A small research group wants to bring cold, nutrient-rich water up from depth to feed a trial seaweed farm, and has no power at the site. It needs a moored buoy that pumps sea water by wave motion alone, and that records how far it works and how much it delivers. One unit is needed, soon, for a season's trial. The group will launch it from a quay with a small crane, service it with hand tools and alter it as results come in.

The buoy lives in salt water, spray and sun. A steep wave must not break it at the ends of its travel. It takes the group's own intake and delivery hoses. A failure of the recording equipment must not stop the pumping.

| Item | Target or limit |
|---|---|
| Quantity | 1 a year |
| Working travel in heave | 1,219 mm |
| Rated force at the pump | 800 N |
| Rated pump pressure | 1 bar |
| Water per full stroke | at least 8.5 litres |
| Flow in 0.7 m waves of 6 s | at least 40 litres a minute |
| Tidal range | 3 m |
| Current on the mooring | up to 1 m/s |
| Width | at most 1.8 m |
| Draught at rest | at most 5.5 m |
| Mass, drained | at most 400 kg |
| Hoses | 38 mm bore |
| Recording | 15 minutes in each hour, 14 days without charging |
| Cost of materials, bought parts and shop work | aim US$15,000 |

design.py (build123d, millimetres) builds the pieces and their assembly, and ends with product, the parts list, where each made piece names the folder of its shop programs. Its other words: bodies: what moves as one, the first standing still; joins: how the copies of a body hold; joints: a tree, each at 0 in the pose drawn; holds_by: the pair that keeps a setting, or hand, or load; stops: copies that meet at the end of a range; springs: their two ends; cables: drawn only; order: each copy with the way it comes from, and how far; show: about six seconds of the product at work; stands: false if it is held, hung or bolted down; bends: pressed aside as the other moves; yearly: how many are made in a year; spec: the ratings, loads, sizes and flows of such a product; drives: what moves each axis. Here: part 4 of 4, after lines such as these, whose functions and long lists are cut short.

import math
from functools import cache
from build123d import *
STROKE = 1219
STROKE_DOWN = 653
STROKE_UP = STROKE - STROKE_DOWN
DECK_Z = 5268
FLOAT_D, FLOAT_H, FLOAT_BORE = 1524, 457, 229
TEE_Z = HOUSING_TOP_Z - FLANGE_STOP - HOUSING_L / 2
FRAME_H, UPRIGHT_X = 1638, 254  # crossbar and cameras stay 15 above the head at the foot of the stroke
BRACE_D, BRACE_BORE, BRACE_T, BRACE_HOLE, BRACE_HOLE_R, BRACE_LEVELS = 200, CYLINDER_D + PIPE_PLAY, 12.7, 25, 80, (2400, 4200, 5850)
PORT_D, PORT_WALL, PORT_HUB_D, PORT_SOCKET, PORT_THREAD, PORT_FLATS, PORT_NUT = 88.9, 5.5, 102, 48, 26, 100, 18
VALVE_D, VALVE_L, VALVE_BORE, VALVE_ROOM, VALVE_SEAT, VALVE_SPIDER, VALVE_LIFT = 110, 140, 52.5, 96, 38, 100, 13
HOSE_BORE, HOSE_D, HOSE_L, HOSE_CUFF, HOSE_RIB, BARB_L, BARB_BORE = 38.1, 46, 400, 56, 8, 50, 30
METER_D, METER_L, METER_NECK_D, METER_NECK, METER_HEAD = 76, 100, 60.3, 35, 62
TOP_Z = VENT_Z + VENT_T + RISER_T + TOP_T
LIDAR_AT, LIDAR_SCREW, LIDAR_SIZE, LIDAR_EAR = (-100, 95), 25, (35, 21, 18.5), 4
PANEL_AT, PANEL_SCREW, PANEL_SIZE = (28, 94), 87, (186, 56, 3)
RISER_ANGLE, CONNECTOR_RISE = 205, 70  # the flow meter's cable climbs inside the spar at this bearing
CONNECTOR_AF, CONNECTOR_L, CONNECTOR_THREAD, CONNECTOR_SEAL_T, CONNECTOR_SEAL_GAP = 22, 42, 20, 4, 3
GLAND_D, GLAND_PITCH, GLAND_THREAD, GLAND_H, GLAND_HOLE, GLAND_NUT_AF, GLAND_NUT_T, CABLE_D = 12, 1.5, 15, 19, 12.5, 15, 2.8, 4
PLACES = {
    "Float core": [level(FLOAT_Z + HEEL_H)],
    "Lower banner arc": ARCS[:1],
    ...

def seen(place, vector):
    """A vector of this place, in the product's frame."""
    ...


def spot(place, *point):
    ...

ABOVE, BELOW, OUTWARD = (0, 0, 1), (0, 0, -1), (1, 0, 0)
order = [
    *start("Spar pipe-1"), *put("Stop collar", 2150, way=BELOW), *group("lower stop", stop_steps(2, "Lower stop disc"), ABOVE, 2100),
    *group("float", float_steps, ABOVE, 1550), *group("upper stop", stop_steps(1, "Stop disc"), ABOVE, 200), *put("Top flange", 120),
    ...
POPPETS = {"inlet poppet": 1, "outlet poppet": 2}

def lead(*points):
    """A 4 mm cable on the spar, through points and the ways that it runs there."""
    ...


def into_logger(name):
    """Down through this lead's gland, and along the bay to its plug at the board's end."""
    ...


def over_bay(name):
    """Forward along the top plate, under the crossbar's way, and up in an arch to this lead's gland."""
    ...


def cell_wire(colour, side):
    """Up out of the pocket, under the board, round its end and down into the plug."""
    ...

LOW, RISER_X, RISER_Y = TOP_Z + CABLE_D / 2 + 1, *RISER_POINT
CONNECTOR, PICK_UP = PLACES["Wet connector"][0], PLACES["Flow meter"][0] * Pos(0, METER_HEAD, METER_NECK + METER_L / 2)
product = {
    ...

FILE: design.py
    # The waves are the only drive: there is no motor, brake or stop circuit, and the electrics only record.
    # Solar rail, 5 V 0.3 A: panel - gland 3 - J2 - charger U1, which reads the cell's thermistor - fuse F1 - socket BT1 - cell.
    # Cell rail, 3.7 V, 0.25 A at most: cell - BT1 - fuse F1 - diode D2 - controller A1; F1 - load switch Q1, which A1 shuts for 15 minutes in each hour.
    # USB, 5 V, in service only: it feeds A1 alone, as D2 keeps it off the cell.
    # 3.3 V rail, 0.15 A at most: Q1 - regulator U4 - satellite clock U3, memory card J5; U4 - J3 - gland 1 - lidar (serial).
    # 5 V rail, 0.015 A at most: Q1 - converter U2 - J4 - glands 2, 4 and 5 - dry room of the spar - wet connector - flow meter (pulses).
    # Recording takes 91 mA from the cell (controller 21, clock 20, card 5, lidar 21, meter 24) and sleep 2: 24 mA mean, or 0.58 Ah a day.
    # The panel gives 0.7 Ah a day in March, and the cell's 10 Ah bridge 17 days without sun. The cameras run on their own cells.
    "cables": [
        lead(((LIDAR_AT[0], LIDAR_AT[1] - LIDAR_SIZE[1] / 2, LOW + 5), (0, -1, 0)), *over_bay("lidar")),
        lead((spot(PICK_UP, 0, 0, 0), seen(PICK_UP, (0, 1, 0))), (spot(CONNECTOR, 540, 0, 130), BELOW), (spot(CONNECTOR, 60, 0, 100), BELOW),
             (spot(CONNECTOR, 0, 0, CONNECTOR_L), seen(CONNECTOR, BELOW))),
        lead((spot(CONNECTOR, 0, 0, -CONNECTOR_THREAD), seen(CONNECTOR, BELOW)), ((RISER_X, RISER_Y, TEE_Z + CONNECTOR_RISE + 25), ABOVE),
             *(((RISER_X, RISER_Y, z), ABOVE) for z in BRACE_LEVELS),
             ((RISER_X, RISER_Y, TOP_Z + GLAND_H + 3), ABOVE), ((-76, -50, TOP_Z + 90), ABOVE), ((-25, -65, TOP_Z + 140), (0.95, -0.3, 0)),
             ((25, -85, TOP_Z + 88), BELOW), ((-22, -104, TOP_Z + 44), (-1, 0, 0)), ((-75, -104, TOP_Z + 62), (-1, 0, 0)), *into_logger("meter")),
        lead(((-56, PANEL_AT[1] - PANEL_SIZE[1] / 2, LOW), (0, -1, 0)), ((-75, 42, LOW), (-1, 0, 0)), *over_bay("panel")),
        cell_wire("red", 1), cell_wire("black", 0), cell_wire("white", -1)],
    "order": order,
    "stands": False,  # it is neither held nor hung: it floats, kept upright by the float's waterplane, and is moored by a bridle on the spar
    "show": [{"move": {"heave": STROKE_UP - 100, "inlet poppet": VALVE_LIFT}, "seconds": 1.4},
             {"move": {"inlet poppet": 0, "outlet poppet": VALVE_LIFT}, "seconds": 0.2},
             {"move": {"heave": 100 - STROKE_DOWN}, "seconds": 2.7}, {"move": {"inlet poppet": VALVE_LIFT, "outlet poppet": 0}, "seconds": 0.2},
             {"move": {"heave": 0}, "seconds": 1.4}, {"move": {"inlet poppet": 0}, "seconds": 0.1}],
    "spec": {
        "grams": 308000,
        "size": [FLOAT_D, FLOAT_D, DECK_Z + FRAME_H],
        "work": [{"drive": "heave", "by": "fluid", "out": "heave", "travel": STROKE, "newtons": 800}],
        "loads": [{"on": "Piston-1", "newtons": 800, "way": [0, 0, -1]}, {"in": "Cylinder-1", "bar": 1}],
        # The weighted intake hose with its strainer, and the outlet hose to the surface, go on the two bare tails at the site
        "flows": [{"of": "sea water", "bar": 1, "in": spot(PLACES["Hose barb"][0], 0, 0, PORT_NUT + BARB_L - 5),
                   "out": spot(PLACES["Flow meter"][0], 0, 0, METER_L + 2 * METER_NECK + BARB_L - 5),
                   "open": {body: VALVE_LIFT for body in POPPETS}, "shut": {body: 0 for body in POPPETS}}]},
}
